We are a consumer toy brand and want a gift item for children of six and up. We need a remote-controlled humanoid toy robot with its handset, made for us under contract.

1. Volume: 100,000 sets a year.
2. Price: no more than 8 US dollars a set ex works, without handset cells.
3. Robot: 240 to 300 mm tall, at most 180 mm wide with arms hanging, 100 mm deep and 400 g.
4. Handset: at most 170 x 115 x 30 mm, and 180 g with cells.
5. Movement: forward, back and turning on the spot, with legs that appear to walk. Indoors, on tables and smooth floors. One metre takes 4 to 8 seconds.
6. Posing: head, shoulders, elbows, wrists and fingers are set by hand and stay put. Each outstretched hand carries 15 g. The robot must not fall on a level table with both arms straight forward and loaded.
7. Play: lights, speech, and a reaction to a hand held before the chest. Twenty commands, each with its own key, work from 3 m.
8. Power: one 3.7 V lithium cell, which our transport approval covers. One hour of play at 2 W. It recharges within 3 hours from a 5 V USB supply, drawing at most 500 mA.
9. The handset takes two AA cells (IEC LR6, up to 14.5 x 50.5 mm). Its door opens only with a tool, and its screws can't get lost.
10. Safety: EN 71-1 and EN IEC 62115. Head, hands and feet withstand a 90 N pull, and a foot a 30 N push from the front. Fingers can't reach any moving mechanism. A blocked drive mustn't overheat anything.
11. The figure has several colours, which mustn't chip or wear off.

# The design

## What a 270 mm figure has to survive

I set the height at 270 mm. With 348 g budgeted for the robot and 15 g in each hand, it presses on the floor with 0.378 x 9.81 = 3.7 N. Driving loads are therefore small. The child sets the strength: 90 N on head, hand or foot, and 30 N against a foot.

Balance sets the foot. I estimate each arm at 29 g, centred 50 mm from the shoulder, with its load at 95 mm. Both arms forward shift the centre of mass by 2 x (29 x 50 + 15 x 95) / 378 = 15 mm. The wheels must reach further than that.

## Wheels below, legs that follow

A true walker with powered hips, knees and ankles needs six drives and their control, which 8 dollars won't carry. One motor with cranks is cheaper, but can't turn the robot on the spot. I use one brushed motor in each foot, driving two wheels. Both feet together glide, opposite directions spin the robot, and running them in turn pushes one foot ahead of the other.

The motors could sit in the torso. That would lift 34 g by 144 mm and raise the centre of mass by 34 x 144 / 348 = 14 mm, and the drive would have to cross hip and knee. At the ankles they serve as ballast. I estimate the centre of mass at 109 mm high. The 43 mm wheelbase then tips at about atan(21.5 / 109) = 11° with the arms down.

The hips swing 12° each way, which moves a foot 53 x sin 12° = 11 mm. On a rigid leg the sole would tilt with it, and a toe 50 mm ahead would drop 10 mm, though the sole clears the floor by only 2 mm. So thigh and rear rod form a parallelogram that keeps the sole level. A rocker in the pelvis sends one leg back as the other advances.

## From 6,400 rpm to a walking pace

On the cell, a 130-size motor with a 6 V winding runs at about 6,400 rpm when gliding. Gears of 8:32, 10:38 and 10:32 teeth reduce this by 48.6. With 24 mm tyres that gives 6,400 / 48.6 x π x 0.024 / 60 = 0.165 m/s, or 6.1 s a metre. Without the last stage it would run at 0.53 m/s, too fast for a table.

Rolling drag of a tenth of the weight asks for 0.37 / 2 x 12 = 2.2 mN m at each foot. Turning on the spot scrubs the tyres sideways, which at a friction of 1 asks for up to 1.85 x 21.5 / 27.6 x 12 = 17 mN m more. The motor's 0.55 mN m at rated current gives 0.55 x 48.6 x 0.72 = 19 mN m, and 59 mN m when stalled. With the whole weight on one foot and a friction of 1, the tyres slip at 3.7 x 12 = 44 mN m, before the motor stalls. If a wheel is jammed, the motor draws 0.51 A and its own resettable fuse trips at 0.4 A.

A 62-tooth idler drives both wheels of a foot, so one keeps driving when the other lifts. The gears are moulded acetal and run dry on 2 mm steel pins. Case and cover enclose them, and a guard under each wheel's gear fills the opening in the sole. Of the moving pieces, only the tyres stand out.

## Hips and knees under a child's push

A 30 N push at the sole turns the shin about the knee, 91 mm higher. The rod resists at 10.1 mm with the leg fully back, so it carries 30 x 91 / 10.1 = 270 N. Its acetal shank is an H section of 23 mm², set 1.1 mm forward of the eyes, and sees 270 / 23 + 270 x 1.1 x 2.9 / 84 = 22 MPa. The 4 mm pin through the pelvis carries that force 9.7 mm from the pelvis face. It also runs in a notch of each thigh and stops the hip, which adds 30 x 52 / 11.4 = 137 N about 3.3 mm out. Together they make (270 x 9.7 + 137 x 3.3) / 6.28 = 490 MPa, which calls for a hardened dowel.

A 90 N pull on a foot bends the 9 mm acetal hip stub by 90 x 9.7 = 870 N mm, or 13 MPa. A 3 mm hardened pin plugs into both stubs and keeps them in line.

## Arms that stay put

A raised, loaded arm asks for about 28 mN m at the shoulder. Friction alone would fade with wear where the load is highest, so an acetal leaf clicks into twelve notches of the shoulder hub and holds 85 mN m. The other joints turn on moulded pivots with squeezed O-rings. I estimate 60 mN m at the elbow against about 15 needed.

A 90 N pull on the hand bends the hub's 7 mm hexagon by 90 x 11.6 = 1,040 N mm, about 33 MPa. That is why the hub is acetal, with a flange trapped in the armour. The upper arm hangs on a closed eye, all in one half, so the pull can't open a seam there.

## Shells in their own colours

At 100,000 sets, injection moulding suits every shell. Paint would chip, so each coloured area is its own piece: in ABS the red armour, ear caps, chin, hand plates and thigh trims, and a grey chest plate. Walls are mostly 1.5 mm, with draft toward each parting. Most shells meet in a lip and rebate and take tapping screws from the back or inner side. Hands, hubs, hip stubs, rods and ear caps fit either side, which saves moulds. Visor and belly lens are polycarbonate, and the tyres are TPE.

## Power, senses and leads

A 600 mAh cell holds 2.2 Wh, or 1.1 hours at 2 W. Charging at 0.3 A takes two hours and a short tail. The cell is taped into a screwed tray, with foam in front.

Radio would work from any side, but infrared needs only an LED and a receiver, which suits the price. The receiver sits behind the visor with the eye lights. Under the chest plate, a black hood gives two emitters and a receiver separate ways for sensing a hand.

Two leads run from each motor up the shin, through the knee neck and a 3.8 x 5 mm window beside the hip. The window also passes their plug.

## A handset round two AA cells

The cells lie side by side in a 51.2 x 29.4 mm bay. One silicone mat forms all twenty keys, each with a carbon pill that closes a contact on the board. Washers keep the two screws in the door.

## Building and opening it

Each gearbox is built first and closed into its shin. The pelvis closes round stubs and rocker, and the legs go on while their thighs are open. Sensor board, cell, pelvis and arms are laid into the torso front, the leads are plugged into the main board in the back, and the back closes over them. The head closes round the neck last. Service is poor. The head closes round both halves of the neck, and its cemented ear caps reach over its seam. To get at cell or boards, the caps have to be broken off; then two screws open the head and three the torso.

## Check against the brief

- **Volume:** moulding suits it; cavities and assembly time, with 49 screws a set, are still to be worked out.
- **Price:** not costed; to be done before moulds are ordered. Two brushed motors, infrared and shared moulds serve it.
- **Robot size:** met: 270 high, about 158 wide of 180, 86.5 deep of 100.
- **Robot mass:** 348 g budgeted; adding up estimates for the limbs and body gives about 380 g. To be weighed.
- **Handset:** size met at about 146 x 100 x 26.4 mm. Its mass, estimated at 150 g, is to be weighed.
- **Movement:** gliding takes 6.1 s a metre by calculation. Walking misses the 8 s: with the feet run in turn the body goes half as fast, 12 s a metre. The slower foot must keep 60% of full speed, for 6.1 / 0.8 = 7.6 s, to be tested. Turning on the spot may take all of the rated torque, and is to be tested too. There is no encoder, so moves are timed and will drift. Skids 0.9 mm off the floor rule out carpet.
- **Posing:** the shoulder has a margin of three when new; what creep leaves of it is to be tested. The O-ring joints are to be tested. An arm passes the head only when spread by 30°.
- **Standing with loaded arms:** 15 mm of 21.5 used, if the centre of mass starts midway between the wheels; to be worked out and tested. Toe and heel skids touch at about 3° of tilt. Play in the rod lets the body rock half a degree each way.
- **Play:** lights, speech, hand sensor and twenty keys are provided. The 3 m range is to be tested, above all from behind the robot.
- **Cell and charging:** met by calculation with a new cell: 1.1 hours of play, and just over two hours of charging at 0.3 A. A tenth of ageing uses up the running margin, so a larger cell is needed, and the brand must confirm that its transport approval covers it. Few homes have a USB lead with the 2.5 mm plug that the socket takes, so one must be packed with each set; it isn't in the model yet.
- **Handset cells and door:** met: two cells of 50.5 x 29 mm in all fit the bay, and two captive screws hold the door.
- **90 N pulls:** along the limb, hip stub and shoulder hub hold at 13 and 33 MPa, as acetal yields near 65. Sideways at the sole, 90 N puts 90 x 144 / 71 = 180 MPa on the stub, and at a hand, with the arm spread by 40°, 90 x 73 / 31 = 210 MPa on the hub, so both need steel and stronger seats. Every pull is to be tested.
- **30 N push:** the pin holds by calculation, and the rod buckles only near 420 N, against 270; their seats in the ABS of pelvis and shin are to be tested. The knee has no stop of its own, so the rod takes a harder push and may give near 50 N.
- **Mechanism out of reach:** not met. The gears are closed in, but the thighs are open behind hip and knee, where the rods move, and a small finger may get in. Before release, both openings must be closed to fingers through the whole swing of the leg, and then tested. The model still shows both open.
- **Blocked wheels:** each motor has a fuse, but a hot winding or low cell may keep the current below its 0.4 A; heating there is to be tested.
- **EN 71-1 and EN IEC 62115:** to be tested, including how long the motor leads last at hip and knee.
- **Colours:** met, as each is moulded through.

design.py (build123d, millimetres) builds the pieces and their assembly, and ends with product, the parts list, where each made piece names the folder of its shop programs. Its other words: bodies: what moves as one, the first standing still; joins: how the copies of a body hold; joints: a tree, each at 0 in the pose drawn; loose: taken away before the rest moves; stops: copies that meet at the end of a range; loops: pins that close a linkage; couples: gears, screws, belts and cables; rolls: how it runs on the floor; cables: drawn only; order: each copy with the way it comes from, and how far; show: about six seconds of the product at work; along: threaded on before the wire is fixed; bends: pressed aside as the other moves; yearly: how many are made in a year; spec: the ratings, loads, sizes and flows of such a product; drives: what moves each axis; tools: tool points with their payload. Part 1 of 4:

FILE: design.py
"""Remote-controlled humanoid toy robot and its remote. The robot faces -y, and its left is +x."""
import math
from functools import cache

from build123d import *


# Axes
LEG_X, KNEE_Z, HIP_Z = 27, 91, 144
BELT_Z, HEAD_Z = 154, 221
SHOULDER_X, SHOULDER_Z, ARM_TILT = 40, 213, 19
UPPER_ARM, FOREARM = 37, 38.5
STRIDE = 12  # swing of a hip each way

# Mouldings
WALL = 1.5
RIB = 1.1
SEAM = 0.1  # each half shell stops this short of its parting
DRAFT, PIN_DRAFT, SHUT_OFF = 1.5, 0.6, 3.5
PLAY = 0.25  # on the diameter of a free pivot
FIT = 0.1  # on the diameter of the pivots that keep the body upright
GRIP = 0.05  # by which a steel pin is larger than its hole
LAP, LIP, REBATE = 0.8, (0.75, 1.4), (0.68, 2)  # the lip of one half shell and the rebate of the other: height; from and to, under the skin
CEMENT = 0.04

# Tapping screws: diameter, length, head, pilot hole
BIG, SMALL = (2.6, 8, 4.9, 2.05), (2.2, 6.5, 4.2, 1.75)
CORED = 7.5  # depth of a pilot hole in diameters, where the wall leaves room
SPIGOT = 1.2  # a boss enters the well of the other half

# O-rings that give the pivots their friction: bore, cord. Those of neck and wrists are greased, the others dry
PIVOT_RING, NECK_RING, KNUCKLE_RING = (7, 1.5), (13, 1.5), (3.5, 1.2)
STRETCH, SQUEEZE, GLAND = 1.03, 0.2, 1.3  # of the bore; share of the cord; length of its seat in cords
PIVOT_D, NECK_D, KNUCKLE_PIN = (round(STRETCH * bore, 1) for bore, _ in (PIVOT_RING, NECK_RING, KNUCKLE_RING))

# Legs: x from the leg's middle, outward. The seam of a leg splays toward the floor.
LEG_SPLAY = 0.042
THIGH_SEAM, SHIN_SEAM = (0, -LEG_SPLAY), (LEG_SPLAY * KNEE_Z, -LEG_SPLAY)
THIGH = HIP_Z - KNEE_Z
# Thigh, from the knee up: z, front, back, inner, outer, bevels
THIGH_ROWS = [(-1.5, -14.5, 14.5, -16.1, 13.9, 2.5, 2.5), (0.5, -16, 16, -16.5, 14.3, 3, 3), (10, -16, 16, -16.5, 14.3, 3.5, 4),
              (20, -15.8, 15.6, -16.5, 12.7, 3.5, 4), (27, -15.4, 15.4, -14.4, 11.6, 3.5, 3.8), (32, -15, 15.3, -13.8, 10.8, 3.5, 3.6),
              (38, -14.5, 15.3, -8.7, 9.8, 3, 3), (54, -13, 14.9, -8.7, 7.3, 2.5, 2.5), (59, -10, 10.5, -8.7, 6.2, 2, 2.2), (62, -5, 5, -8.7, 3.5, 2, 2)]
THIGH_SCREWS = [(0, 16), (0, 30)]  # under the trim
TRIM_ROWS = [(10, -6, 6, 0, 16.4, 2, 1.8), (12.5, -8, 8, 0, 17.7, 2, 1.8), (55, -6.6, 6.6, 0, 10.9, 2, 1.8), (58, -5, 5, 0, 9, 2, 1.8)]
TRIM_HOLLOW = [(12, -6.2, 6.2, 0, 16.1, 1.5, 1), (55, -5.1, 5.1, 0, 9.3, 1.5, 1)]
TRIM_SEAT = (15.8, -0.159)  # the thigh's outer face
TRIM_NOTCHES = (21, 29.5)
HOOK_Y, HOOK_Z, HOOK_LEDGE, HOOK_W, HOOK_T, BARB = 7.3, 40, 4.9, 4, 1.1, 0.5  # two hooks hold the trim over the screws
KNEE_D, KNEE_PIN, NECK_HALF = 18, 6.4, 9
KNEE_CHEEKS = {-1: (-15.1, -17.8), 1: (12.9, 16.8)}
ROD_AT, ROD_PEG, ROD_EYE, ROD_T = (11, -3), 4, 8, 5.4  # the rod's pivots, from hip and knee
ROD_SHANK, ROD_FLANGE, ROD_WEB = (-4, 1.8), 1.7, 2  # an H section, set forward of the pivots
ROD_PIN, SHIN_PIN = 60, 14  # one steel pin through the pelvis carries both rods, and one in each shin their lower eyes
WIRE_AT, WIRE_WINDOW = (-8.1, 0.5), (3.8, 5)  # passes the motor leads with their plug, from the hip
STUB_D, STUB_FLATS, STUB_END = 9, 6.8, 28.5
# Shin and foot, from the floor up
CALF_ROWS = [(22, -17, 25.2, -17.8, 18.2, 3, 3), (30, -22, 26.8, -19.8, 20.8, 3, 3), (44, -22.8, 25.8, -19.8, 20.8, 3.5, 4.5), (54, -21.4, 23, -19.2, 19.3, 4, 5.5),
             (66.5, -18.4, 20.4, -16.7, 16.6, 3.5, 4), (80.5, -18.5, 20, -16.5, 16.3, 3, 3.5), (85.5, -13.5, 17, -13, 13, 3, 3)]
FOOT_ROWS = [(2, -49, 35.5, -19.6, 25.4, 6.5, 7), (3.8, -50, 36.5, -20.5, 26.4, 6.5, 7), (10.3, -49.6, 36.5, -20.3, 25.6, 5, 4.5), (19, -43, 36.3, -19.4, 22.9, 3.5, 3.5),
             (20.8, -39.8, 36.2, -19.2, 22.5, 3.5, 3.5), (27, -36, 34.5, -17.8, 20.8, 3.5, 4), (33.5, -29.5, 29.5, -15.2, 18.2, 3.5, 4), (37, -21, 23, -12.6, 15.8, 3.5, 3.5)]
INSTEP_ROWS = [(28, -31.5, 31.5, -8, 10.2, 1.6, 1.6), (34, -31, 31.2, -8, 10.2, 1.6, 1.6), (39.5, -29, 29.8, -7.8, 10, 1.6, 1.6), (42.5, -25, 27, -6.9, 9.1, 1.6, 1.6)]
ANKLE_AT, ANKLE_D, ANKLE_FACES = (-1, 35), 27, {-1: -21.8, 1: 24.5}
WELT, WELT_FACES = [(-30, 7), (26, 7), (26, 17.5), (-24, 17.5)], {-1: -20.2, 1: 25.2}  # the ledge along each side of a foot
KNEE_NECK = [(-11, 80), (-11, 94, 4), (-5.5, 99, 4), (5, 99, 4), (15, 92.5, 4), (15, 80)]
# Toe and heel skid, on which the robot lands when it rocks
SKIDS = [[(-45.5, 3), (-43, 0.9), (-39, 0.9), (-37.5, 3)], [(30.5, 0.9), (34.5, 0.9), (34.5, 3), (29, 3)]]
SHIN_SCREWS = [(-42.8, 9.6), (-15, 53), (10, 72), (26.4, 29.3)]
# Foot drive
MODULE, BACKLASH, SHIFT = 0.5, 0.1, 0.3
PINION_TEETH, FIRST_TEETH, SECOND_TEETH, IDLER_TEETH, WHEEL_TEETH = 8, (32, 10), (38, 10), 62, 32
# Faces of the gears' rims, from the gearbox's plate
PINION_FACES, FIRST_FACES, SECOND_FACES, IDLER_FACES, WHEEL_FACES = (-3.3, -0.3), (-6.4, -3.2, -0.6), (-6.1, -3.9, -0.2), (-3.1, -0.9), (-3.1, 0.4)
TYRE_D, TYRE_W, TYRE_RIBS, DRUM_D = 24, 14, 24, 19.4
WHEELS_Y, WHEELBASE = -2.5, 43
MOTOR_AT, FIRST_ANGLE = (WHEELS_Y, 40.3), 26
MOTOR_X, PLATE_X, COVER_X, POCKET_X, TUB_X = -6.8, -8.4, -12.1, -15, 8.3
BOX_WALL, BOX_FLOOR, FLOOR_T, GEAR_ROOM = 1.3, 4.2, 1, 0.4
PIN_D, GEAR_PIN, AXLE = 2, 10, 28
GATE_R, GATE_D, GATE_SUNK = 4.2, 2.8, 0.5  # the well that keeps a pin gate below the face of its gear
AXLE_BOSS, AXLE_SOCKET = 5, 3.2
GEARBOX = [(-34.5, BOX_FLOOR), (-37, 9), (-37, 15.5), (-29.5, 23.6), (-18.8, 29), (-18.8, 39), (-9, 51), (1, 55), (12, 55), (21.6, 47.6), (21.6, 25.3), (27.5, 22.5), (32, 15.5), (32, 9), (29.5, BOX_FLOOR)]
GEARBOX_SCREWS = [(-14.9, 37.3), (18.3, 44.6)]
# Motor 130, to the sizes of an FA-130: 38 over its shaft
MOTOR_D, MOTOR_FLATS, MOTOR_BODY, MOTOR_CAP, MOTOR_TABS = 20.1, 15.1, 25, 5, 3
MOTOR_SHAFT, MOTOR_BOSS, MOTOR_BOSS_H, MOTOR_TAIL, MOTOR_TAIL_H = (-9.4, 28.6), 6.1, 1.6, 10, 2.3
MOTOR_TAB_AT = (3, -7.3)

# Pelvis, from the hip axis: z, front, back, right, left, bevels. Its seam runs along the edge of the middle rib.
PELVIS_ROWS = [(-19, -7, 7, -11.5, 11.5, 2, 2), (-17, -11, 11, -13.3, 13.3, 2, 2), (-12, -14.5, 14.5, -17.3, 17.3, 2, 2), (-4, -16, 16, -17.3, 17.3, 2, 2), (9.7, -16, 16, -17.3, 17.3, 2, 2)]
PELVIS_RIB, PELVIS_RIB_Z, PELVIS_BAND = 6.3, -7.3, (3.6, -16.5)  # the band on the rib: half its width, and its lower end
PELVIS_SEAM = (PELVIS_RIB, 0)
PELVIS_SCREWS = [(-10, -4.6), (9.8, 3.4)]  # behind the thigh
WAIST_X, WAIST_Y, WAIST_LIP = 13, 11, (11.9, 13.4)  # the neck that the torso grips
HIP_PIN = (3, 40)
ROCKER_Z, ROCKER_ARM, ROCKER_BALL, ROCKER_PIN, ROCKER_FLATS, FORK_T = -11, 9, 5, 4.6, 3.4, 3
FORK = [(0, 0), (3.5, 0), (3.5, -3), (4.9, -7.5), (4.9, -12), (4, -13), (0, -13)]

# Arms: x outward along the shoulder axis, z up the arm. Armour, from the arm's pivot: x, bottom, top, front, back, fullness
ARMOUR_ROWS = [(-11.5, -19.8, 14.6, -12, 12, 2.7, 2.7), (-7.5, -18.6, 16.4, -14, 14, 2.7, 2.7), (0, -16, 16, -14.8, 14.8, 2.7, 2.7),
               (7.5, -12, 14.4, -14, 14, 2.7, 2.7), (13.2, -7.5, 11.2, -11, 11, 2.7, 2.7), (15.3, -4.4, 6, -6.5, 6.5, 2.6, 2.6)]
ARMOUR_PEAK = [(-8, 8, 17.2, -8, 8, 2, 3), (3.8, 8, 18.2, -8, 8, 2.4, 3), (8, 8, 14.4, -7, 7, 1.6, 3)]
ARMOUR_PANEL = [(-9.6, 11.7), (-1, 11.8), (7, 9.2), (9.6, 3), (9.2, -4.4), (0, -9), (-9.6, -10)]
SPREAD, ELBOW_BEND, FINGER_RANGE = 40, 90, (-36, 102)
SPREAD_RING_Y, ELBOW_RING_X, WRIST_RING_Z, KNUCKLE_RING_Y = (-4.5, 4.5), 1.1, 2.4, -5.5
HUB_JOURNAL, HUB_TAIL, HUB_HEX, HUB_FLANGE, HUB_BORE, HUB_PLAY = 10, 7.4, 7, 12, 4.4, 0.15
HUB_STEPS = (-19.4, -15.4, -11.55, -9.6, -8.2)  # along the axis: toothed rim, journal, hexagon, flange
HUB_END, HUB_SADDLE = -22.2, -21  # the tail behind the rim, and the rib in which it turns
DETENT_D, DETENT_DEPTH, NOTCH_R, CLICKS = 16, 0.6, 2.2, 12
LEAF_SPAN, LEAF_SEAT, LEAF_W, LEAF_T, LEAF_Z, LEAF_PRELOAD = 24, 2, 3.6, 1.5, -9.2, 0.45
LEAF_NOSE, LEAF_FUNNEL = 1.8, 1  # width of the tip, which bears on both flanks of a notch; the lead-in of each seat
# Upper arm and forearm: z, front, back, inner, outer, bevels
ARM_NECK_ROWS = {side: [(z, -5.5, 5.5, -6, 6, 1.6, 1.6) for z in (-25, top)] for side, top in ((-1, -7), (1, -1))}
EYE_D, EYE_HALF = 13.6, 5.7  # the closed eye on which the arm hangs, all in its outer half
BICEPS_ROWS = [(-30.3, -7, 9.6, -10.5, 10.5, 2, 2.2), (-25.5, -11.5, 10.2, -10.8, 10.8, 3, 3), (-23.6, -10.6, 9.6, -10.2, 10.4, 3, 3), (-21.2, -7.6, 7.6, -7.6, 8.2, 2.4, 2.4)]
ELBOW_R, ELBOW_HALF, TONGUE_HALF, ELBOW_LINE = 7, 10.3, 4.5, 3.2
UPPER_ARM_SCREWS = [(0, -UPPER_ARM), (1, -25.8), (0, -11.2)]  # the last lies under the armour
FOREARM_ROWS = [(-38.3, -6.8, 6.8, -7.6, 7, 2, 2), (-35.5, -8.4, 8.4, -9.4, 8.3, 2.5, 2.5), (-23, -10.8, 11.4, -12.9, 10.9, 4, 4.5),
                (-12.4, -11.5, 11.8, -14, 11.3, 4, 4.5), (-7.5, -7.1, 9.6, -10.3, 8.8, 2.5, 2.5)]
FOREARM_SCREWS = [(0, -29.5)]
FOREARM_FACET, FOREARM_PLATE, FOREARM_SCOOP = (-33, -15.5, 7), [(-4.5, -22.5), (4.5, -22.5), (5.5, -14), (-5.5, -14)], [(-3.6, -34), (3.6, -34), (4.6, -24.5), (-4.6, -24.5)]
WRIST_D, WRIST_FLANGE, WRIST_LONG = PIVOT_D, 11.4, 3.6
# Hand, from the wrist
PALM = [(4.2, -0.2), (7.3, -7, 8), (8.7, -15, 8), (5.2, -25), (-2.3, -25), (-3.4, -18.8), (-5.3, -11.5, 4), (-10.8, -8.2, 2), (-10.8, -2.2, 2), (-6.7, -0.2)]
PALM_ROOM = [(3.9, -3.7), (5.8, -7.4), (7.1, -15), (5.4, -19.7), (-1.7, -19.7), (-3.9, -10.4), (-9.2, -7.2), (-9.2, -3.7)]
PALM_HALF, THUMB_HALF = 8.5, 3.2
THUMB = [(-9.6, -2.6), (-17.6, -2.2), (-20.5, -6.2), (-22.5, -15.2, 0.9), (-19.3, -16, 0.9), (-15.8, -8.8), (-9.6, -7.6)]
THUMB_JOINT = (-17.6, -6)
PALM_PAD = [(2.9, -1.6), (5.8, -7.2), (6.2, -11.2), (-2.6, -13.4), (-4.4, -10.2), (-9.2, -7.2), (-9.2, -3.2), (-6.3, -1.6)]
THUMB_PAD = [(-9.6, -3.1), (-17.2, -2.9), (-17.4, -3.9), (-14.8, -7.8), (-9.6, -7)]
HAND_PEGS = [(-5.2, -5.4), (2, -16)]
HAND_TAB = (-13, -9)
KNUCKLE_AT, KNUCKLE_D, FINGER_TILT = (1.4, -25.3), 8, 13
FINGER = [(3.6, 0), (3.1, 1.9), (1.6, 3.3), (-1.2, 3.4), (-4.4, 1.5, 3), (-12.3, 2.8, 3), (-16.5, 0), (-15.8, -3.8, 2), (-11.9, -6.2, 3), (-0.4, -6.8, 2.5), (3.2, -2)]
FINGER_PITCH, FINGER_ROOT = 4.3, 4.5

# Torso, from the underside of the belt: z, half width, front, back, bevels
BELT_ROWS = [(0, 24.2, -17.2, 17.2, 4.5, 4.5), (2, 24.8, -17.8, 17.6, 5, 5), (7, 24.7, -17.8, 17.6, 5, 5), (9, 23.2, -16.2, 15.6, 5, 5), (17, 22.6, -16, 14.6, 5.5, 5.5)]
BELT_GROOVE = (17, 2.4, 3.1)  # from where outward; lower and upper edge
CHEST_ROWS = [(11.3, 23.7, -16.4, 15.4, 5.5, 5.5), (21.5, 28.8, -19.2, 18.6, 8.5, 8), (31, 31.8, -20.5, 20.5, 10, 9), (41, 32.5, -20.5, 21, 10, 9),
              (50.5, 30, -18.8, 20.5, 8, 7.5), (64.4, 25.2, -13.2, 16.4, 4, 4.5), (66.7, 21.6, -10.6, 13.6, 3.5, 4)]
PLATE_EDGE = [(0, 55.4), (7.1, 56.3), (8.1, 62.8), (20.6, 63.6), (23.5, 56), (26.3, 48), (29, 40.5), (28.2, 37), (22.3, 30.5), (14.5, 26.3), (9.9, 26.6), (7.9, 28.6), (0, 28.6)]
PLATE_FACE = [(0, 54.7), (7.7, 55.7), (8.8, 62.1), (19.5, 62.8), (21.7, 56), (24, 49.3), (25.7, 44), (24.6, 41), (19.3, 36), (13, 32), (10, 32), (7.9, 32), (0, 32)]
PLATE_T = 3
PLATE_HOLLOW = [(0, 52.5), (18, 54), (20, 42), (11.5, 34.6), (0, 34.6)]
PLATE_PEGS = [(way * 23, 43) for way in (-1, 1)]
# Raised panels on the chest: outline, height
FRONT_PANELS = [([(0, 63), (7.8, 63), (6.8, 56.6), (0, 55.7)], 2.2), ([(0, 62.6), (4.6, 62.6), (3.6, 57), (0, 56.6)], 2.8),
                ([(0, 28.3), (7.7, 28.3), (14, 18), (10, 17.4), (10, 15.6), (0, 15.6)], 1.3), ([(0, 27.9), (7.3, 27.9), (10, 23.4), (8.8, 21.8), (0, 21.8)], 2)]
RIB_PANEL = [(10.4, 26), (14.5, 25.8), (22.6, 30), (26.6, 34.4), (24.8, 22), (20.8, 12.2), (12.5, 14.4), (12.5, 16.4), (15.6, 17.2)]
BELLY_Z, BELLY_Y, LENS_D, BEZEL_D, BELLY_D = 22, -23.4, 8, 10, 15.5
STOMACH = [(0, 13), (11, 13), (16.8, 0.4), (0, 0.4)]
STOMACH_RIDGE = [(0, 12.4), (5.4, 12.4), (3.2, 3.8), (0, 3.8)]
BUCKLE = [(0, 1.2), (11.9, 1.2), (11.9, -12), (6.4, -16.7), (0, -16.7)]
EMBLEM = [(0, 1.5), (2.4, 1.5), (3.6, 3), (7.9, 3), (10.7, -0.4), (6.7, -12.5), (3.3, -12.5), (1.9, -7.6), (0, -7.6)]
BUCKLE_Y = (-16.5, -19.2, -19.9)
HANDLE, HANDLE_Y = [(0, 60.5), (7.5, 60.5), (15, 53.8), (13, 50.8), (0, 50.8)], 27.5
BACK_BADGE, BACK_STUDS = (39.5, 10), [(-19.5, 40), (19.5, 40), (0, 26)]
BACK_BELT = [(0, 13.5), (10, 13.5), (14.5, 8), (11, 1.5), (0, 1.5)]
WAIST_FEET = 10.5  # four pads on which the torso stands on the pelvis
TORSO_SCREWS = [(-14.5, 59.5), (14.5, 59.5), (0, 9)]
NECK_BORE, NECK_COLLAR, NECK_FLANGE, NECK_LONG, NECK_RING_Z, NECK_LUG, NECK_TURN = 9, 18, 19, 3.4, 2.2, (10, 2.5), 45
# What the torso holds
BOARD_T, SMALL_BOARD_T, BOARD_HOLE = 1.6, 1, 2.4
MAIN_BOARD = [(0, 19), (12.5, 19), (21, 9), (21, -15), (17, -19), (0, -19)]
MAIN_AT, MAIN_HOLES, MAIN_POSTS = (0, 13, 35), [(-17.5, 1), (17.5, 1)], [(-14, -14), (14, -14), (0, 15)]
MAIN_PLUGS = {"cell": (16.8, -7.5), "left motor": (8, -15.4), "right motor": (-8, -15.4), "speaker": (-8.2, 15.2), "eyes": (0, 15.2), "sensor": (-17.2, -8)}
SWITCH_AT, SWITCH_BODY, SWITCH_LEVER, SWITCH_TRAVEL, SWITCH_PITCH = (0, -14), (8.5, 3.7, 3.5), (2, 1.5, 5), 2, 2.5
SOCKET_AT, SOCKET_D, SOCKET_H, SOCKET_NOSE, SOCKET_PITCH, SOCKET_LEG = (15.5, 10.5), 6, 7, (4.4, 1.6), 3, 1.2
SENSOR_BOARD = [(0, 24), (12.5, 24), (12.5, -7), (0, -7)]
SENSOR_Y, SENSOR_HOLES, SENSOR_PLUG = -11.5, [(-9, -3), (9, -3)], (0, 20.5)
HOOD_Z, HOOD_BODY, HOOD_SHOULDER, HOOD_NOSE, HOOD_TIP, HOOD_WALL = 30.8, (9.4, 5.5), -19, (8, 2.1), (-23.1, -24.5), 1.1
RECEIVER_HALF, EMITTER_X = 3, 5.5
CELL, CELL_AT, CELL_ROOM, TAPE, CUSHION, CELL_RIB_X = (41.5, 30, 5), (0, -7.5, 30), 0.5, (35, 26, 1), (36, 29, 1), (13.5, 16.3)
TRAY_T, TRAY_CORNER, TRAY_SCREWS = 1.2, 4.5, [(-25.6, 36), (25.6, 36)]
TRAY_Y = CELL_AT[1] + CELL[2] + TAPE[2]

# Head, from its underside: z, half width, front, back, fullness of face and back
HEAD_ROWS = [(0, 12.8, -16.5, 14.2, 1.9, 2.5), (2.5, 13.8, -19.2, 16, 1.8, 2.4), (7, 15.2, -20.6, 17.8, 1.8, 2.3), (13, 16.8, -21.2, 19.5, 2, 2.3), (22, 18.5, -21, 21, 2.3, 2.3),
             (31, 19, -21, 21, 2.5, 2.3), (37, 18.3, -20, 19.5, 2.5, 2.3), (41.5, 15.8, -16.8, 16.5, 2.4, 2.3), (44.7, 12.3, -12.8, 12.5, 2.3, 2.3), (46.7, 7.6, -8, 8, 2.2, 2.2), (47.5, 3, -3.2, 3.2, 2.1, 2.1)]
VISOR = [(0, 31.2), (3.4, 31.2), (5.4, 33.8), (13.3, 33.5), (14.9, 31.4), (13.7, 22.7), (5.9, 14.8), (0, 14.5)]
FACE, FACE_H = [(0, 36.4), (13.8, 35.8), (16.3, 31.5), (15.3, 21), (13.2, 11), (7.6, 5.8), (5.6, 0.9), (0, 0.9)], 0.7
JAW_SCOOP = [(8.6, 5.4), (12, 8.6), (11.2, 2.2), (7.4, 2.2)]
CHIN, CHIN_T = [(0, 13.9), (6.9, 13.9), (5.5, 3.8), (3.5, 1.6), (0, 1.6)], 1.1
CHIN_BARS, CHIN_BAR = (5.9, 9), (2.3, 0.55)
CREST, CREST_H, RIDGE, RIDGE_H = (3.3, 38), 1.5, [(5.2, 50), (5.2, 39.5), (9, 38.5), (12.5, 41), (12.5, 50)], 0.7
EAR_AT, EAR_TILT, EAR_D, EAR_PEG, EAR_NOTCHES = (17.9, 18), 7, 20, 5, 8
HEAD_SCREWS = [(0, 9.7), (0, 41)]
SPEAKER_D, SPEAKER_H, SPEAKER_AT = 23, 4.5, (12.5, 25)
VENT, VENT_Z = (4.3, 8.7, 0.8), (21.8, 25, 28.2)
EYE_BOARD = [(0, 12), (3.5, 12), (5, 16), (11, 16), (11, -10), (0, -10)]
EYE_AT, EYE_HOLES, EYE_X = (0, -7, 25), [(-7.9, 13.1), (7.9, 13.1)], 6.5
EYE_PLUGS = {"main": (0, -5.5), "speaker": (0, 8.3)}  # on the back of the board

# Remote: x to the right, y up its face, z toward the user, from the parting
REMOTE = [(0, 47.6), (31.9, 47.6, 2), (34.3, 50, 2), (59.5, 50, 5), (71.8, 23, 14), (66.6, 9.5, 5), (73.6, -35, 8), (63, -50, 5), (37, -50, 3), (31.6, -45.2, 3), (0, -45.2)]
REMOTE_FRONT, REMOTE_BACK, REMOTE_WALL = 8, 17, 1.7
REMOTE_AT = (156, 30)
FIELD = [(0, 36.4), (50, 36.4, 5), (58.5, -24, 4), (52.5, -33.3, 3), (0, -33.3)]
PAD_AT = [(-31.2, 14), (31.2, 14)]
PAD_UPRIGHT_KEYS = [[(5.4, 5.4), (5.4, -5.4)], [(12, 17.5), (13.2, 15.2), (5.9, 8.3)], [(5.9, -8.3), (13.2, -15.2), (12, -17.5)]]  # right halves
PAD_SIDE_KEY = [(8, 5.2), (13.9, 11.2), (16.6, 9.6), (16.6, -9.6), (13.9, -11.2), (8, -5.2)]
MIDDLE_KEYS = [[(9, 25.2), (12, 17.8), (10.6, 15.4)], [(10, 12.6), (10, 6), (0, 2)], [(9, -6.3), (10.4, -8.5), (7, -14.4)]]
SMALL_KEY, KEY_PITCH, VOLUME_Y, ROW_Y = [(7.4, 4.2), (7.4, -4.2)], 20.1, -10.2, -22.8
KEY_TOP, MAT_T, MEMBRANE, MEMBRANE_W, KEY_TRAVEL = 9.4, 1.6, 0.5, 1, 0.4
PILL, STUD_D, PILL_PROUD = (4, 0.5), 6.6, 0.1
AIRWAY_W, AIRWAY_H, AIRWAY_DRAFT = 1.5, 0.3, 20  # channels under the mat, through which the keys breathe
DIMPLES = [(56, 33.5), (60.5, 32), (57, 29), (61.5, 27), (58, 24.5), (62.5, 22.5), (57.5, 20.5)]
GRIP_RIBS = [(-38, 38, -36.5), (-38, 38, -40), (40, 56, -37), (40, 56, -40.5), (-56, -40, -37), (-56, -40, -40.5), (45, 61, -46), (-61, -45, -46)]
STATUS_AT, EMITTER_Y = (0, 32.5), 40.5
REMOTE_BOARD = [(0, 35.5), (51, 35.5), (53, -30), (0, -30)]
MAT = [(0, 28), (15, 28), (17, 34), (50, 34), (52, -29.5), (0, -29.5)]
REMOTE_BOARD_T, REMOTE_PIN, REMOTE_PINS = 1.2, 2, [(way * x, y) for way in (-1, 1) for x, y in ((13, 31), (16.8, -10.2), (46, -10.2))]
REMOTE_SCREWS = [(way * x, y) for way in (-1, 1) for x, y in ((54, 42), (62, -36))]
REMOTE_LEADS = {"cells": (6.8, 33.2), "emitter": (-6.8, 33.2)}  # solder holes, in the notch of the mat
# Bay for two IEC LR6 (AA) cells of 14.5 x 50.5 at most
BAY_Y, BAY_HALF, BAY_TOP, CELL_PITCH, CONTACT_X, CONTACT_T = -9, (25.6, 14.7), 0.4, 14.7, 27.2, 0.9
PIMPLE = 1.1  # stays 0.4 behind the bay's end wall, so that a cell put in backwards makes no contact
LANCE, LANCE_Z = 0.5, 1.3  # a lance on each contact's tab springs out over the bay's floor
SCOOP = (3, 21, 14.5)  # room for a finger beside the cells: from, to, width
AA_D, AA_L, AA_Z = 14.3, 50.3, -7
DOOR_HALF, DOOR_OFF, DOOR_SCREW_X, DOOR_T, RETAINER = (39, 25.5), 7, 34.5, 1.3, (4.5, 0.3)

ACROSS = {"x": "yzx", "y": "xzy", "z": "xyz"}
CUT = Mode.SUBTRACT
LAP_MODES = {1: Mode.ADD, -1: CUT}


def tan(degrees):
    return math.tan(math.radians(degrees))


def polar(r, degrees, centre=(0, 0)):
    return centre[0] + r * math.cos(math.radians(degrees)), centre[1] + r * math.sin(math.radians(degrees))


def spot(axes, *values):
    """The point that has these values on the axes named."""
    return Vector(*(values[axes.index(a)] for a in "xyz"))


def box(a0, a1, b0, b1):
    return [(a0, b0), (a1, b0), (a1, b1), (a0, b1)]


def flipped(outline):
    return [(-p[0], *p[1:]) for p in outline[::-1]]


def both(half):
    """A symmetric outline from its right half."""
    half = [p for p, q in zip(half, [half[1], *half[:-1]]) if p[0] or p[1] != q[1]]
    return half + [p for p in flipped(half) if p[0]]


def moved(outline, a, b):
    return [(p[0] + a, p[1] + b, *p[2:]) for p in outline]


def inset(outline, by):
    """An outline with every side moved inward."""
    pairs = list(zip(outline, outline[1:] + outline[:1]))
    turn = math.copysign(1, sum(p[0] * q[1] - q[0] * p[1] for p, q in pairs))
    normals = [Vector(p[1] - q[1], q[0] - p[0]).normalized() * turn for p, q in pairs]
    steps = [(m + n) * (by / (1 + m.dot(n))) for m, n in zip(normals[-1:] + normals, normals)]
    return [(p[0] + s.X, p[1] + s.Y, *p[2:]) for p, s in zip(outline, steps)]


def ring(axis, outline, h, r=0):
    """An outline as a wire at h along the axis. Its corners are rounded by r, or by a point's third value."""
    points = [spot(ACROSS[axis], p[0], p[1], h) for p in outline]
    corners = []
    for before, p, after, given in zip(points[-1:] + points, points, points[1:] + points[:1], outline):
        radius = given[2] if len(given) > 2 else r
        a, b = (before - p).normalized(), (after - p).normalized()
        half = math.acos(a.dot(b)) / 2
        run = radius / math.tan(half)
        corners.append([p + a * run, p + (a + b).normalized() * (radius / math.sin(half) - radius), p + b * run] if radius else [p])
    edges = []
    for corner, following in zip(corners, corners[1:] + corners[:1]):
        edges += [Edge.make_three_point_arc(*corner)] if len(corner) > 1 else []
        edges.append(Edge.make_line(corner[-1], following[0]))
    return Wire(edges)


def slab(axis, outline, *levels, r=0):
    """An outline lofted along an axis through levels (height, inset)."""
    return Solid.make_loft([ring(axis, inset(outline, by), h, r) for h, by in levels], ruled=True)


def pad(axis, outline, h0, h1, draft=0, r=0):
    """An outline extruded from h0 to h1, narrowing by the draft."""
    if draft:
        return slab(axis, outline, (h0, 0), (h1, abs(h1 - h0) * tan(draft)), r=r)
    return Solid.extrude(Face(ring(axis, outline, h0, r)), spot(ACROSS[axis], 0, 0, h1 - h0))


def rod(axis, at, d, h0, h1, draft=0):
    """A cylinder of diameter d at h0 that runs to h1, narrowing by the draft."""
    plane = Plane(spot(ACROSS[axis], *at, h0), z_dir=spot(ACROSS[axis], 0, 0, h1 - h0))
    long = abs(h1 - h0)
    return Solid.make_cone(d / 2, d / 2 - long * tan(draft), long, plane) if draft else Solid.make_cylinder(d / 2, long, plane)


def turned(axis, at, *steps):
    """A solid of revolution through steps (height, diameter)."""
    profile = [(steps[0][0], 0), *steps, (steps[-1][0], 0)]
    face = Face(Wire.make_polygon([spot(ACROSS[axis], at[0] + d / 2, at[1], h) for h, d in profile]))
    return Solid.revolve(face, 360, Axis(spot(ACROSS[axis], *at, 0), spot(ACROSS[axis], 0, 0, 1)))


def flowing(rows):
    """Rows at even steps, on curves that pass through the given ones and never overshoot them."""
    steps = [math.hypot(b[0] - a[0], max(abs(v - u) for u, v in zip(a[1:3], b[1:3]))) for a, b in zip(rows, rows[1:])]
    rates = [[(v - u) / h for u, v in zip(a, b)] for a, b, h in zip(rows, rows[1:], steps)]
    slopes = [rates[0], *([2 * p * q / (p + q) if p * q > 0 else 0 for p, q in zip(a, b)] for a, b in zip(rates, rates[1:])), rates[-1]]
    out, count = [], max(round(sum(steps) / 5), 4)
    for i in range(count + 1):
        s, k = i * sum(steps) / count, 0
        while k < len(steps) - 1 and s > steps[k]:
            s, k = s - steps[k], k + 1
        t, h = s / steps[k], steps[k]
        out.append([(1 + 2 * t) * (1 - t) ** 2 * a + t * (1 - t) ** 2 * h * p + t * t * (3 - 2 * t) * b + t * t * (t - 1) * h * q
                    for a, b, p, q in zip(rows[k], rows[k + 1], slopes[k], slopes[k + 1])])
    return out


def shrunk(grid, wall):
    """A grid of corners (along, across, height) with all its faces moved inward by the wall; the open side runs past the parting."""
    last, wide = len(grid) - 1, len(grid[0]) - 1
    faces = [[(b[j + 1] - a[j]).cross(a[j + 1] - b[j]).normalized() for j in range(wide)] for a, b in zip(grid, grid[1:])]
    out = [[] for _ in grid]
    for i, row in enumerate(grid):
        for j, p in enumerate(row):
            held = [(faces[a][b], -wall, 1) for a in (i - 1, i) for b in (j - 1, j) if 0 <= a < last and 0 <= b < wide]
            end = wall if i == 0 else -wall if i == last else None
            held += [(Vector(1, 0, 0), end, 50)] if end else []
            held += [(Vector(0, 0, 1), 0, 50)] if j in (0, wide) else []
            a, b, c = (sum((n * (k * n.dot(e)) for n, _, k in held), e * 0.03) for e in (Vector(1, 0, 0), Vector(0, 1, 0), Vector(0, 0, 1)))
            want = sum((n * (k * by) for n, by, k in held), Vector())
            step = Vector(want.dot(b.cross(c)), a.dot(want.cross(c)), a.dot(b.cross(want))) / a.dot(b.cross(c))
            out[i].append(Vector(p.X + (end or step.X), p.Y + step.Y, p.Z + step.Z if 0 < j < wide else -0.4 * wall * (wall > 0)))
    return out


def hull(rows, axes, side, wall=0, seam=(0, 0), flow=None, crown=(0, 0), lean=0, smooth=False):
    """Half of a sculpted body, with its draft. axes: along, across and the pull; side: which way along the pull.
    Rows: (along, across from, across to, lowest, highest on the pull, bevel across, bevel on the pull); a smooth body has the fullness
    of its two halves in place of the bevels. Each row is a crease, but for those inside flow (first row, last row).
    wall: the room inside, or if negative a layer on it. seam: the parting's place and slope; crown: sag of bevels and top; lean: of the sides."""
    first, last = flow or (0, 0)
    between = flowing(rows[first:last + 1]) if flow else rows[:1]
    rows = rows[:first] + between + rows[last + 1:]
    runs = [(k, k + 1) for k in range(len(rows) - 1) if not first <= k < first + len(between) - 1] + [(first, first + len(between) - 1)] * bool(flow)
    grid = []
    for s, u0, u1, low, high, a, b in rows:
        top = abs((high if side > 0 else low) - seam[0] - seam[1] * s) - SEAM
        if smooth:
            n, turns = b if side > 0 else a, [polar(1, 180 - 15 * k) for k in range(13)]
            unit = [(c / (r := (abs(c) ** n + abs(t) ** n) ** (1 / n)), t / r) for c, t in turns]
            corners = [((u0 + u1) / 2 + c * ((u1 - u0) / 2 - tan(DRAFT) * top * t), top * t) for c, t in unit]
        else:
            b = min(b, top - 2)
            off = tan(2 * DRAFT) * (top - b) + lean
            corners = [(u0, 0), (u0 + off, top - b), (u0 + off + a, top), (u1 - off - a, top), (u1 - off, top - b), (u1, 0)]
        grid.append([Vector(s, u, h) for u, h in corners])
    grid = shrunk(grid, wall) if wall else grid
    middle, half = (rows[0][0] + rows[-1][0]) / 2, (rows[-1][0] - rows[0][0]) / 2

    def placed(p):
        s = p.X + (middle - p.X) / half * tan(DRAFT) * p.Z
        return spot(axes, s, p.Y, seam[0] + seam[1] * s + side * (SEAM + p.Z))

    def section(row):
        if smooth:
            ways = [placed(p + Vector(0, way * tan(DRAFT), 1) * (q - p).length) - placed(p) for p, q, way in ((row[0], row[1], 1), (row[-1], row[-2], -1))]
            return Wire([Edge.make_spline([placed(p) for p in row], [ways[0], -ways[1]], parameters=list(range(len(row))), scale=False)])
        pulls = [(p + q) / 2 + Vector(0, p.Z - q.Z, q.Y - p.Y) * 2 * sag for p, q, sag in zip(row[1:], row[2:], (crown[0], crown[1], crown[0]))]
        sides = [Vector((p.X + q.X) / 2, p.Y + way * tan(2 * DRAFT) * (q.Z - p.Z) / 2, (p.Z + q.Z) / 2) for p, q, way in ((row[0], row[1], 1), (row[5], row[4], -1))]
        return Wire([Edge.make_bezier(placed(p), placed(m), placed(q)) for p, m, q in zip(row, [sides[0], *pulls, sides[1]], row[1:])])

    wires = [section(row) for row in grid]
    faces = [face for a, b in runs for face in Shell.make_loft(wires[a:b + 1], ruled=b == a + 1).faces()]
    chords = [Edge.make_line(placed(row[0]), placed(row[-1])) for row in (grid[0], grid[-1])]
    base = Plane(placed(grid[0][0]), z_dir=spot(axes, -seam[1], 0, 1))
    rim = [edge for face in faces for edge in face.edges() if abs(base.to_local_coords(edge @ 0.5).Z) < 1e-3]
    faces += [Face(Wire([*wires[0].edges(), chords[0]])), Face(Wire([*wires[-1].edges(), chords[1]])), Face(Wire(rim + chords))]
    return Solid(Shell(faces))


def lap(body, axis, side, seam=(0, 0), gaps=(), stouter=0):
    """The lip that stands on the rim of the half on the side 1, or the rebate that takes it in the other.
    body(wall): the room inside the first half; gaps: where the lip is left off; stouter: by how much both reach further out."""
    way = spot(ACROSS[axis], 0, 0, 1)
    parting = Face.make_rect(400, 400, Plane(way * seam[0], z_dir=spot(ACROSS[axis], 0, -seam[1], 1)))
    start, end = LIP if side > 0 else REBATE
    outer, inner = (max((parting & body(wall)).faces(), key=lambda face: face.area).outer_wire() for wall in (start - stouter, end))
    band = Solid.extrude(Face(outer, [inner]).moved(Pos(way * 0.4)), way * -(0.4 + LAP + 0.05 * (side < 0)))
    return (band.cut(*gaps) if gaps and side > 0 else band).solids()


def pilot(axis, at, screw, h0, h1):
    """The hole in which a tapping screw cuts its thread."""
    return rod(axis, at, screw[3] + 0.1, h0, h1, PIN_DRAFT)


def screwed(axis, spots, screw, way, side, seam=(0, 0), pivot=None):
    """Bosses, spigots and holes for one of two half shells that screws join. Their heads lie in wells on the side way.
    pivot: a shape that takes the place of the first boss."""
    d, length, head, bore = screw
    bosses, spigots, holes = [], [], []
    for at in spots:
        level = seam[0] + seam[1] * at[1]
        face, seat = level + way * SPIGOT, level + way * (SPIGOT + WALL)
        boss = pivot if pivot and not bosses else rod(axis, at, head + 2.9 if side == way else 2 * d + 0.6, level - 2 * side, level + 40 * side, -PIN_DRAFT)
        if side == way:
            holes.append(turned(axis, at, (level - way, 2 * d + PLAY + 0.1), (face, 2 * d + PLAY), (face, d + PLAY), (seat, d + PLAY), (seat, head + 0.5), (seat + 40 * way, head + 1.4)))
        else:
            boss -= pilot(axis, at, screw, face + way, face - way * CORED * bore)
            spigots.append(turned(axis, at, (level - way, 2 * d + 0.1), (face - 0.3 * way, 2 * d), (face, 2 * d - 0.6)))
            holes.append(pilot(axis, at, screw, face + way, seat - way * (length + 0.8)))
        bosses.append(boss)
    return bosses, spigots, holes


def seats(axis, spots, way, seam=(0, 0), depth=SPIGOT + WALL):
    """Where the heads of those screws lie."""
    return [Plane(spot(ACROSS[axis], *at, seam[0] + seam[1] * at[1] + way * depth), z_dir=spot(ACROSS[axis], 0, 0, way)).location for at in spots]


def gland(axis, at, o_ring, middle, open_to=0):
    """The seat that squeezes an O-ring on its pivot; it may be open toward one end of the axis."""
    bore, cord = o_ring
    return rod(axis, at, round(STRETCH * bore, 1) + 2 * cord * (1 - SQUEEZE), *(middle + way * (GLAND * cord / 2 + (way == open_to)) for way in (-1, 1)))


def mirrored(piece):
    with BuildPart() as other:
        add(mirror(piece, about=Plane.YZ, mode=Mode.PRIVATE))
    return other.part


# Legs

def centres(a, b):
    return MODULE * (a + b) / 2


def bearing(a, b):
    return math.degrees(math.atan2(b[1] - a[1], b[0] - a[0]))


def apex(a, b, near, far):
    """The point to the right of a to b that lies near from a and far from b."""
    span = math.dist(a, b)
    return polar(near, bearing(a, b) - math.degrees(math.acos((span ** 2 + near ** 2 - far ** 2) / (2 * span * near))), a)


WHEEL_AT = [(WHEELS_Y + way * WHEELBASE / 2, TYRE_D / 2) for way in (-1, 1)]
IDLER_AT = (WHEELS_Y, TYRE_D / 2 + math.sqrt(centres(IDLER_TEETH, WHEEL_TEETH) ** 2 - (WHEELBASE / 2) ** 2))
FIRST_AT = polar(centres(PINION_TEETH, FIRST_TEETH[0]), FIRST_ANGLE, MOTOR_AT)
SECOND_AT = apex(IDLER_AT, FIRST_AT, centres(SECOND_TEETH[1], IDLER_TEETH), centres(FIRST_TEETH[1], SECOND_TEETH[0]))
GEAR_PINS = [(FIRST_AT, MOTOR_X - GEAR_PIN), (SECOND_AT, MOTOR_X - GEAR_PIN), (IDLER_AT, COVER_X - 1.8)]
AXLE_X = COVER_X - 3.6
AXLE_ENDS = {-1: AXLE_X - 1.3, 1: AXLE_X + AXLE + 1.3}


def thigh_half(side):
    hip, root, face = (0, THIGH), *KNEE_CHEEKS[side]
    inner_face, stub_end, level = THIGH_ROWS[-1][3], STUB_END - LEG_X, THIGH_SEAM[1] * THIGH
    skin = lambda wall, half=side: hull(THIGH_ROWS, "zyx", half, wall, THIGH_SEAM, flow=(7, 9))
    bosses, spigots, holes = screwed("x", THIGH_SCREWS, BIG, 1, side, THIGH_SEAM)
    # The hip stub passes through a boss of the inner half into one of the outer; a rib ties each to the top and to the next screw boss
    bosses += [rod("x", hip, STUB_D + 2.6, level - side, side * 20, -PIN_DRAFT), pad("x", box(-RIB / 2, RIB / 2, THIGH_SCREWS[1][1] + 2, THIGH + 9), level + side * 2, side * 20, -0.5)]
    holes.append(stub_key(inner_face + LEG_X - 1, STUB_END, FIT / 2).moved(Pos(-LEG_X, 0, THIGH)))
    # The rods' pin swings in a walled notch, whose two ends stop the hip
    r, angle = math.hypot(*ROD_AT), bearing((0, 0), ROD_AT)
    notch = [polar(ROD_PEG / 2 + 0.12, angle + way * (STRIDE + 90), polar(r + out, angle + way * STRIDE, hip)) for way, out in ((1, -2.6), (1, 9), (-1, 9), (-1, -2.6))]
    if side > 0:  # a rib that keeps the rod and its pin in place; ledges and windows for the trim's hooks
        bosses.append(pad("x", moved(box(-RIB / 2, RIB / 2, -3.5, 3.5), ROD_AT[0] - 1, THIGH + ROD_AT[1]), ROD_PIN / 2 - LEG_X + 0.5, 12, -PIN_DRAFT))
        about = lambda way, y0, y1: moved(box(way * (HOOK_Y + y0), way * (HOOK_Y + y1), -HOOK_W / 2 - 0.3, HOOK_W / 2 + 0.3), 0, HOOK_Z)
        bosses += [pad("x", about(way, 0.1, 0.1 + WALL), HOOK_LEDGE, 12, -PIN_DRAFT) for way in (-1, 1)]
        holes += [pad("x", about(way, -HOOK_T - BARB - 0.3, 0), 7, 11) for way in (-1, 1)]
        holes.append(turned("x", hip, (0, BIG[0] + PLAY), (stub_end + WALL, BIG[0] + PLAY), (stub_end + WALL, BIG[2] + 0.6), (12, BIG[2] + 0.8)))
    else:
        bosses.append(pad("x", inset(notch, -WALL), -ROD_T / 2 - 1.4, -12, -PIN_DRAFT))
        wide, high = WIRE_WINDOW
        holes += [pad("x", notch, -2, inner_face - 1, 0.6), pad("x", moved(box(-wide / 2, wide / 2, -high / 2, high / 2), WIRE_AT[0], THIGH + WIRE_AT[1]), inner_face - 1, inner_face + 4, r=0.6)]
    holes += [pad("x", box(6.4, 18, THIGH - 11, THIGH + 4.4), level - side * 2, side * (ROD_T / 2 + 0.5) - (side < 0) * 0.6, 1), pad("x", box(9, 19, -4, 8.5), -side * 2, side * (NECK_HALF + 0.6), 1),
              rod("x", (0, 0), KNEE_PIN - 2.8, side * 4, root, 0.6), turned("x", (0, 0), (face - side * 0.8, 9), (face + side * 0.2, 11))]
    with BuildPart() as room:
        add(skin(WALL))
        add(pad("x", box(-12.6, 12.6, -5, 1.2), -side * 2, root, 1))  # open toward the shin
        add(bosses, mode=CUT)
    with BuildPart() as thigh:
        add(skin(0))
        add(lap(lambda wall: skin(wall, 1), "x", side, THIGH_SEAM, [pad("x", box(-20, 20, -5, 9), -5, 5)]), mode=LAP_MODES[side])
        add(room.part, mode=CUT)
        add(turned("x", (0, 0), (root, KNEE_D), (face - side, KNEE_D - 0.2), (face, KNEE_D - 2.4)))  # knee cheek
        add([turned("x", (0, 0), (root + side, KNEE_PIN + 2.4), (side * (NECK_HALF + 0.3), KNEE_PIN + 2.2), (side * (NECK_HALF + 0.3), KNEE_PIN + 0.05), (side * 5.5, KNEE_PIN - 0.05), (side * 5, KNEE_PIN - 0.8)), *spigots])
        add(holes, mode=CUT)
    return thigh.part


@cache
def make_left_thigh_inner():
    return thigh_half(-1)


@cache
def make_left_thigh_outer():
    return thigh_half(1)


def make_right_thigh_inner():
    return mirrored(make_left_thigh_inner())


def make_right_thigh_outer():
    return mirrored(make_left_thigh_outer())


def make_thigh_trim():
    with BuildPart() as trim:
        add(hull(TRIM_ROWS, "zyx", 1, 0, TRIM_SEAT))
        add(hull(TRIM_HOLLOW, "zyx", 1, 0, (TRIM_SEAT[0] - 1, TRIM_SEAT[1])), mode=CUT)
        add([pad("x", box(-12, 12, z - 0.5, z + 0.5), TRIM_SEAT[0] + TRIM_SEAT[1] * z + 1, 25, -3) - hull(TRIM_ROWS, "zyx", 1, 0.4, TRIM_SEAT) for z in TRIM_NOTCHES], mode=CUT)
        for y, z in THIGH_SCREWS:  # hollow pegs that plug the screw wells
            level = TRIM_SEAT[0] + TRIM_SEAT[1] * z
            add(turned("x", (y, z), (level + 2.9, BIG[2] + 0.65), (level - 2.5, BIG[2] + 0.5), (level - 3, BIG[2] - 0.3)))
            add(rod("x", (y, z), BIG[2] - 1.8, level - 4, level + 2.2, PIN_DRAFT), mode=CUT)
        root, catch, inner = TRIM_SEAT[0] + TRIM_SEAT[1] * HOOK_Z + 1, HOOK_LEDGE - 0.05, HOOK_Y - HOOK_T
        hook = [(root, inner - 0.1), (root, HOOK_Y - 0.12), (catch, HOOK_Y - 0.04), (catch, HOOK_Y + BARB), (catch - 0.4, HOOK_Y + BARB - 0.02), (catch - 1.7, HOOK_Y - 0.2), (catch - 1.7, inner + 0.05)]
        narrowing = pad("x", box(-12, 12, HOOK_Z - HOOK_W / 2 - 0.1, HOOK_Z + HOOK_W / 2 + 0.1), root + 1, 0, 2 * DRAFT)
        add([pad("z", [(x, way * y) for x, y in hook], HOOK_Z - HOOK_W, HOOK_Z + HOOK_W) & narrowing for way in (-1, 1)])  # 28 degrees on, square off
    return trim.part


def make_leg_rod():
    """Inside the thigh."""
    front, back = ROD_SHANK
    with BuildPart() as link:
        with BuildSketch(Plane.YZ):
            with Locations((0, 0), (0, THIGH)):
                Circle(ROD_EYE / 2)
            Polygon((front + 0.6, 1), (back, 1), (back, THIGH - 1), (front + 0.6, THIGH - 1), (front, THIGH - 5), (front, 5), align=None)
        extrude(amount=ROD_T / 2, both=True, taper=PIN_DRAFT)
        add([pad("x", box(front + ROD_FLANGE, back - ROD_FLANGE, ROD_EYE / 2 + 1, THIGH - ROD_EYE / 2 - 1), way * ROD_WEB / 2, way * ROD_T, -1) for way in (-1, 1)], mode=CUT)
        bore = ROD_PEG + FIT
        add([turned("x", (0, z), (-ROD_T / 2 - 0.1, bore + 1), (0.4 - ROD_T / 2, bore), (ROD_T / 2 - 0.4, bore), (ROD_T / 2 + 0.1, bore + 1)) for z in (0, THIGH)], mode=CUT)
    return link.part

@cache
def shin_body(side, wall):
    root = KNEE_CHEEKS[side][0] - side * (0.4 + wall)
    face, neck = ANKLE_FACES[side] - side * wall, side * (NECK_HALF - wall)
    with BuildPart() as body:
        add(hull(CALF_ROWS, "zyx", side, wall, SHIN_SEAM, flow=(1, 5), crown=(0.06, 0), lean=0.8))
        add(hull(FOOT_ROWS, "zyx", side, wall, SHIN_SEAM, flow=(4, 7), crown=(0.12, 0), lean=1.8))
        add(hull(INSTEP_ROWS, "zyx", side, wall, SHIN_SEAM))
        add(turned("x", ANKLE_AT, (side * 12, ANKLE_D + 0.5 - 2 * wall), (face - side * 1.6, ANKLE_D - 2 * wall), (face, ANKLE_D - 3.6 - 2 * wall)))
        add(slab("x", KNEE_NECK, (-side * (2 + wall), wall), (neck, wall + 0.25)) - parting_side(-side, 1 if wall else 0))
        add(rod("x", (0, KNEE_Z), KNEE_D + 0.8 + 2 * wall, root, side * 25, -1), mode=CUT)  # room for the thigh's cheek
    return body.part


def parting_side(side, beyond):
    """All that lies on that side of a shin's seam, from the rim of the other half on."""
    return pad("y", [(SHIN_SEAM[0] + SHIN_SEAM[1] * z + side * (x + beyond - SEAM), z) for x, z in box(0, 40, 0, 120)], -60, 60)


def shin_half(side):
    peg, slot = (ROD_AT[0], KNEE_Z + ROD_AT[1]), ROD_T / 2 + 0.3
    bosses, spigots, holes = screwed("x", SHIN_SCREWS, BIG, -1, side, SHIN_SEAM)
    mouth = AXLE_ENDS[side] - side * AXLE_SOCKET
    bosses += [rod("x", at, AXLE_BOSS + 2.6, mouth, side * 30, -0.6) for at in WHEEL_AT]  # sockets for the gearbox
    bosses += [rod("x", (0, KNEE_Z), KNEE_PIN + 2.8, side * 5.5, side * 12, -PIN_DRAFT), rod("x", peg, ROD_PEG + 2 * WALL, side * (slot - 0.5), side * 12, -0.6)]
    holes += [turned("x", at, (mouth - side * 0.1, AXLE_BOSS + 0.8), (mouth + side * 0.3, AXLE_BOSS + 0.2), (AXLE_ENDS[side], AXLE_BOSS + 0.15)) for at in WHEEL_AT]
    holes += [turned("x", (0, KNEE_Z), (0, KNEE_PIN + FIT - 0.19), (side * 12, KNEE_PIN + FIT + 0.12)), rod("x", peg, ROD_PEG - side * GRIP, 0, side * (SHIN_PIN / 2 + 0.2 * (side < 0)))]
    if side > 0:  # two ribs bear on the motor's end cap, clear of its bearing and shaft
        bosses += [pad("x", moved(box(way * (MOTOR_TAIL / 2 + 0.6), way * (MOTOR_TAIL / 2 + 0.6 + RIB), -3, 3), *MOTOR_AT), MOTOR_X + MOTOR_BODY + 0.1, 30, -PIN_DRAFT) for way in (-1, 1)]
        holes += [rod("x", at, AXLE_BOSS - 1.6, AXLE_ENDS[1] - 1, 22, 0.6) for at in WHEEL_AT]
    for y, z in WHEEL_AT:  # windows in the sole for the tyre, and for the guard that the gearbox closes round its gear
        holes.append(pad("x", box(y - 10.2, y + 10.2, 0, 5.2), SHIN_SEAM[0] - side * 2, TUB_X if side > 0 else MOTOR_X - 0.4, SHUT_OFF))
        holes += [pad("x", box(y - 7, y + 7, 0, 5.2), MOTOR_X, COVER_X - BOX_WALL - 0.3, SHUT_OFF)] if side < 0 else []
    holes += [pad("x", box(y0, y1, KNEE_Z + z, KNEE_Z + 10), -side * 2, side * slot, 1) for y0, y1, z in ((3.8, 15.6, -7.6), (-9.5, -3.5, 3))]  # for rod and leads
    face = ANKLE_FACES[side]
    with BuildPart() as room:
        add(shin_body(side, WALL))
        add(bosses, mode=CUT)
    with BuildPart() as shin:
        add(shin_body(side, 0))
        add(lap(lambda wall: shin_body(1, wall), "x", side, SHIN_SEAM, [pad("x", box(-25, 25, KNEE_Z - 9, 110), -9, 9)]), mode=LAP_MODES[side])
        add(slab("x", WELT, (WELT_FACES[side] - side * 4, -0.1), (WELT_FACES[side] - side * 0.4, 0), (WELT_FACES[side], 0.4), r=1))
        add(room.part, mode=CUT)
        add([pad("x", skid, SHIN_SEAM[0] - side, SHIN_SEAM[0] + side * 6, DRAFT) & pad("z", box(-20, 20, -60, 60), 0, 2.5) - parting_side(-side, 0) for skid in SKIDS])
        add([*spigots, turned("x", ANKLE_AT, (face - side * 0.5, 18), (face + side * 0.5, 16))])
        add(holes, mode=CUT)
    return shin.part


@cache
def make_left_shin_inner():
    return shin_half(-1)


@cache
def make_left_shin_outer():
    return shin_half(1)


def make_right_shin_inner():
    return mirrored(make_left_shin_inner())


def make_right_shin_outer():
    return mirrored(make_left_shin_outer())


# Foot drive

def motor_outline(extra):
    with BuildSketch(Plane.YZ) as outline:
        Circle(MOTOR_D / 2 + extra)
        Rectangle(MOTOR_FLATS + 2 * extra, 2 * MOTOR_D, mode=Mode.INTERSECT)
    return outline.sketch


def gear_room(count, shift):
    """The diameter that a gear needs to turn in."""
    return MODULE * (count + 2 + 2 * shift) + 2 * GEAR_ROOM


@cache
def make_left_gearbox_case():
    """A plate with the motor's cradle and a tub for each wheel."""
    tub = TYRE_D + 1.6
    with BuildPart() as case:
        add([pad("x", GEARBOX, PLATE_X, MOTOR_X, r=2), rod("x", SECOND_AT, gear_room(SECOND_TEETH[0], -SHIFT) + 2 * BOX_WALL, PLATE_X, MOTOR_X)])
        add(extrude(motor_outline(0.3 + BOX_WALL).moved(Pos(MOTOR_X, *MOTOR_AT)), 10, taper=0.6, mode=Mode.PRIVATE))
        add([turned("x", at, (PLATE_X, tub + 2 * BOX_WALL + 0.4), (TUB_X + BOX_WALL, tub + 2 * BOX_WALL - 0.3), (TUB_X + BOX_WALL, AXLE_BOSS), (AXLE_ENDS[1] - 0.3, AXLE_BOSS - 0.08), (AXLE_ENDS[1], AXLE_BOSS - 0.6)) for at in WHEEL_AT])
        add([rod("x", at, 2 * SMALL[0] + 0.3, MOTOR_X, PLATE_X + SMALL[1] + 0.6, 0.6) for at in GEARBOX_SCREWS] + [rod("x", at, PIN_D + 2.4, MOTOR_X, x + GEAR_PIN + 1.2, PIN_DRAFT) for at, x in GEAR_PINS])
        add(extrude(motor_outline(0.1).moved(Pos(MOTOR_X, *MOTOR_AT)), 12, taper=-0.6, mode=Mode.PRIVATE), mode=CUT)
        add([turned("x", at, (PLATE_X - 1, tub + 0.4), (TUB_X, tub), (TUB_X, PIN_D + 0.05), (AXLE_X + AXLE + 0.15, PIN_D + 0.05)) for at in WHEEL_AT], mode=CUT)
        add([rod("x", at, PIN_D + 0.05, PLATE_X - 1, x + GEAR_PIN + 0.15) for at, x in GEAR_PINS] + [rod("x", MOTOR_AT, MOTOR_BOSS + 0.1, PLATE_X - 1, 0)]
            + [pilot("x", at, SMALL, PLATE_X - 1, 2) for at in GEARBOX_SCREWS], mode=CUT)
        add(pad("x", box(-45, 45, -5, BOX_FLOOR - 0.05), PLATE_X - 1, 20, -SHUT_OFF), mode=CUT)  # open where the tyres stand out
    return case.part


@cache
def make_left_gearbox_cover():
    """Closed all round: a guard under each wheel's gear fills its window in the sole."""
    wheel, pockets = gear_room(WHEEL_TEETH, SHIFT), [(SECOND_AT, gear_room(SECOND_TEETH[0], -SHIFT) + 0.2), (FIRST_AT, gear_room(FIRST_TEETH[1], SHIFT) + 0.6)]
    with BuildPart() as room:
        add([pad("x", inset(GEARBOX, BOX_WALL), PLATE_X + 1, COVER_X, 1, r=1), pad("x", box(WHEEL_AT[0][0], WHEEL_AT[1][0], BOX_FLOOR + FLOOR_T, 7), PLATE_X + 1, COVER_X, 1)])
        add([rod("x", at, wheel + 0.1, PLATE_X + 1, COVER_X, PIN_DRAFT) for at in WHEEL_AT] + [rod("x", at, d, PLATE_X + 1, POCKET_X, PIN_DRAFT) for at, d in pockets])
        add([rod("x", at, SMALL[2] + 2.3, PLATE_X + 2, COVER_X - 1, -PIN_DRAFT) for at in GEARBOX_SCREWS], mode=CUT)
    with BuildPart() as cover:
        add([pad("x", GEARBOX, PLATE_X, COVER_X - BOX_WALL, 1, r=2)] + [rod("x", at, wheel + 0.1 + 2 * FLOOR_T, PLATE_X, COVER_X - BOX_WALL, PIN_DRAFT) for at in WHEEL_AT]
            + [rod("x", at, d + 2 * BOX_WALL - 0.2, PLATE_X, POCKET_X - BOX_WALL, PIN_DRAFT) for at, d in pockets])
        add([turned("x", at, (COVER_X, AXLE_BOSS), (AXLE_ENDS[-1] + 0.3, AXLE_BOSS - 0.08), (AXLE_ENDS[-1], AXLE_BOSS - 0.6)) for at in WHEEL_AT] + [rod("x", at, PIN_D + 2.4, x + 1.5, x - 1.1) for at, x in GEAR_PINS])
        add(room.part, mode=CUT)
        add([rod("x", at, PIN_D + 0.05, PLATE_X, x - 0.15) for at, x in GEAR_PINS + [(at, AXLE_X) for at in WHEEL_AT]] + [rod("x", MOTOR_AT, PIN_D + 1, PLATE_X, -20)], mode=CUT)
        add([turned("x", at, (PLATE_X + 1, SMALL[0] + PLAY), (PLATE_X - WALL, SMALL[0] + PLAY), (PLATE_X - WALL, SMALL[2] + 0.3), (-20, SMALL[2] + 0.6)) for at in GEARBOX_SCREWS], mode=CUT)
    return cover.part


def make_right_gearbox_case():
    return mirrored(make_left_gearbox_case())


def make_right_gearbox_cover():
    return mirrored(make_left_gearbox_cover())
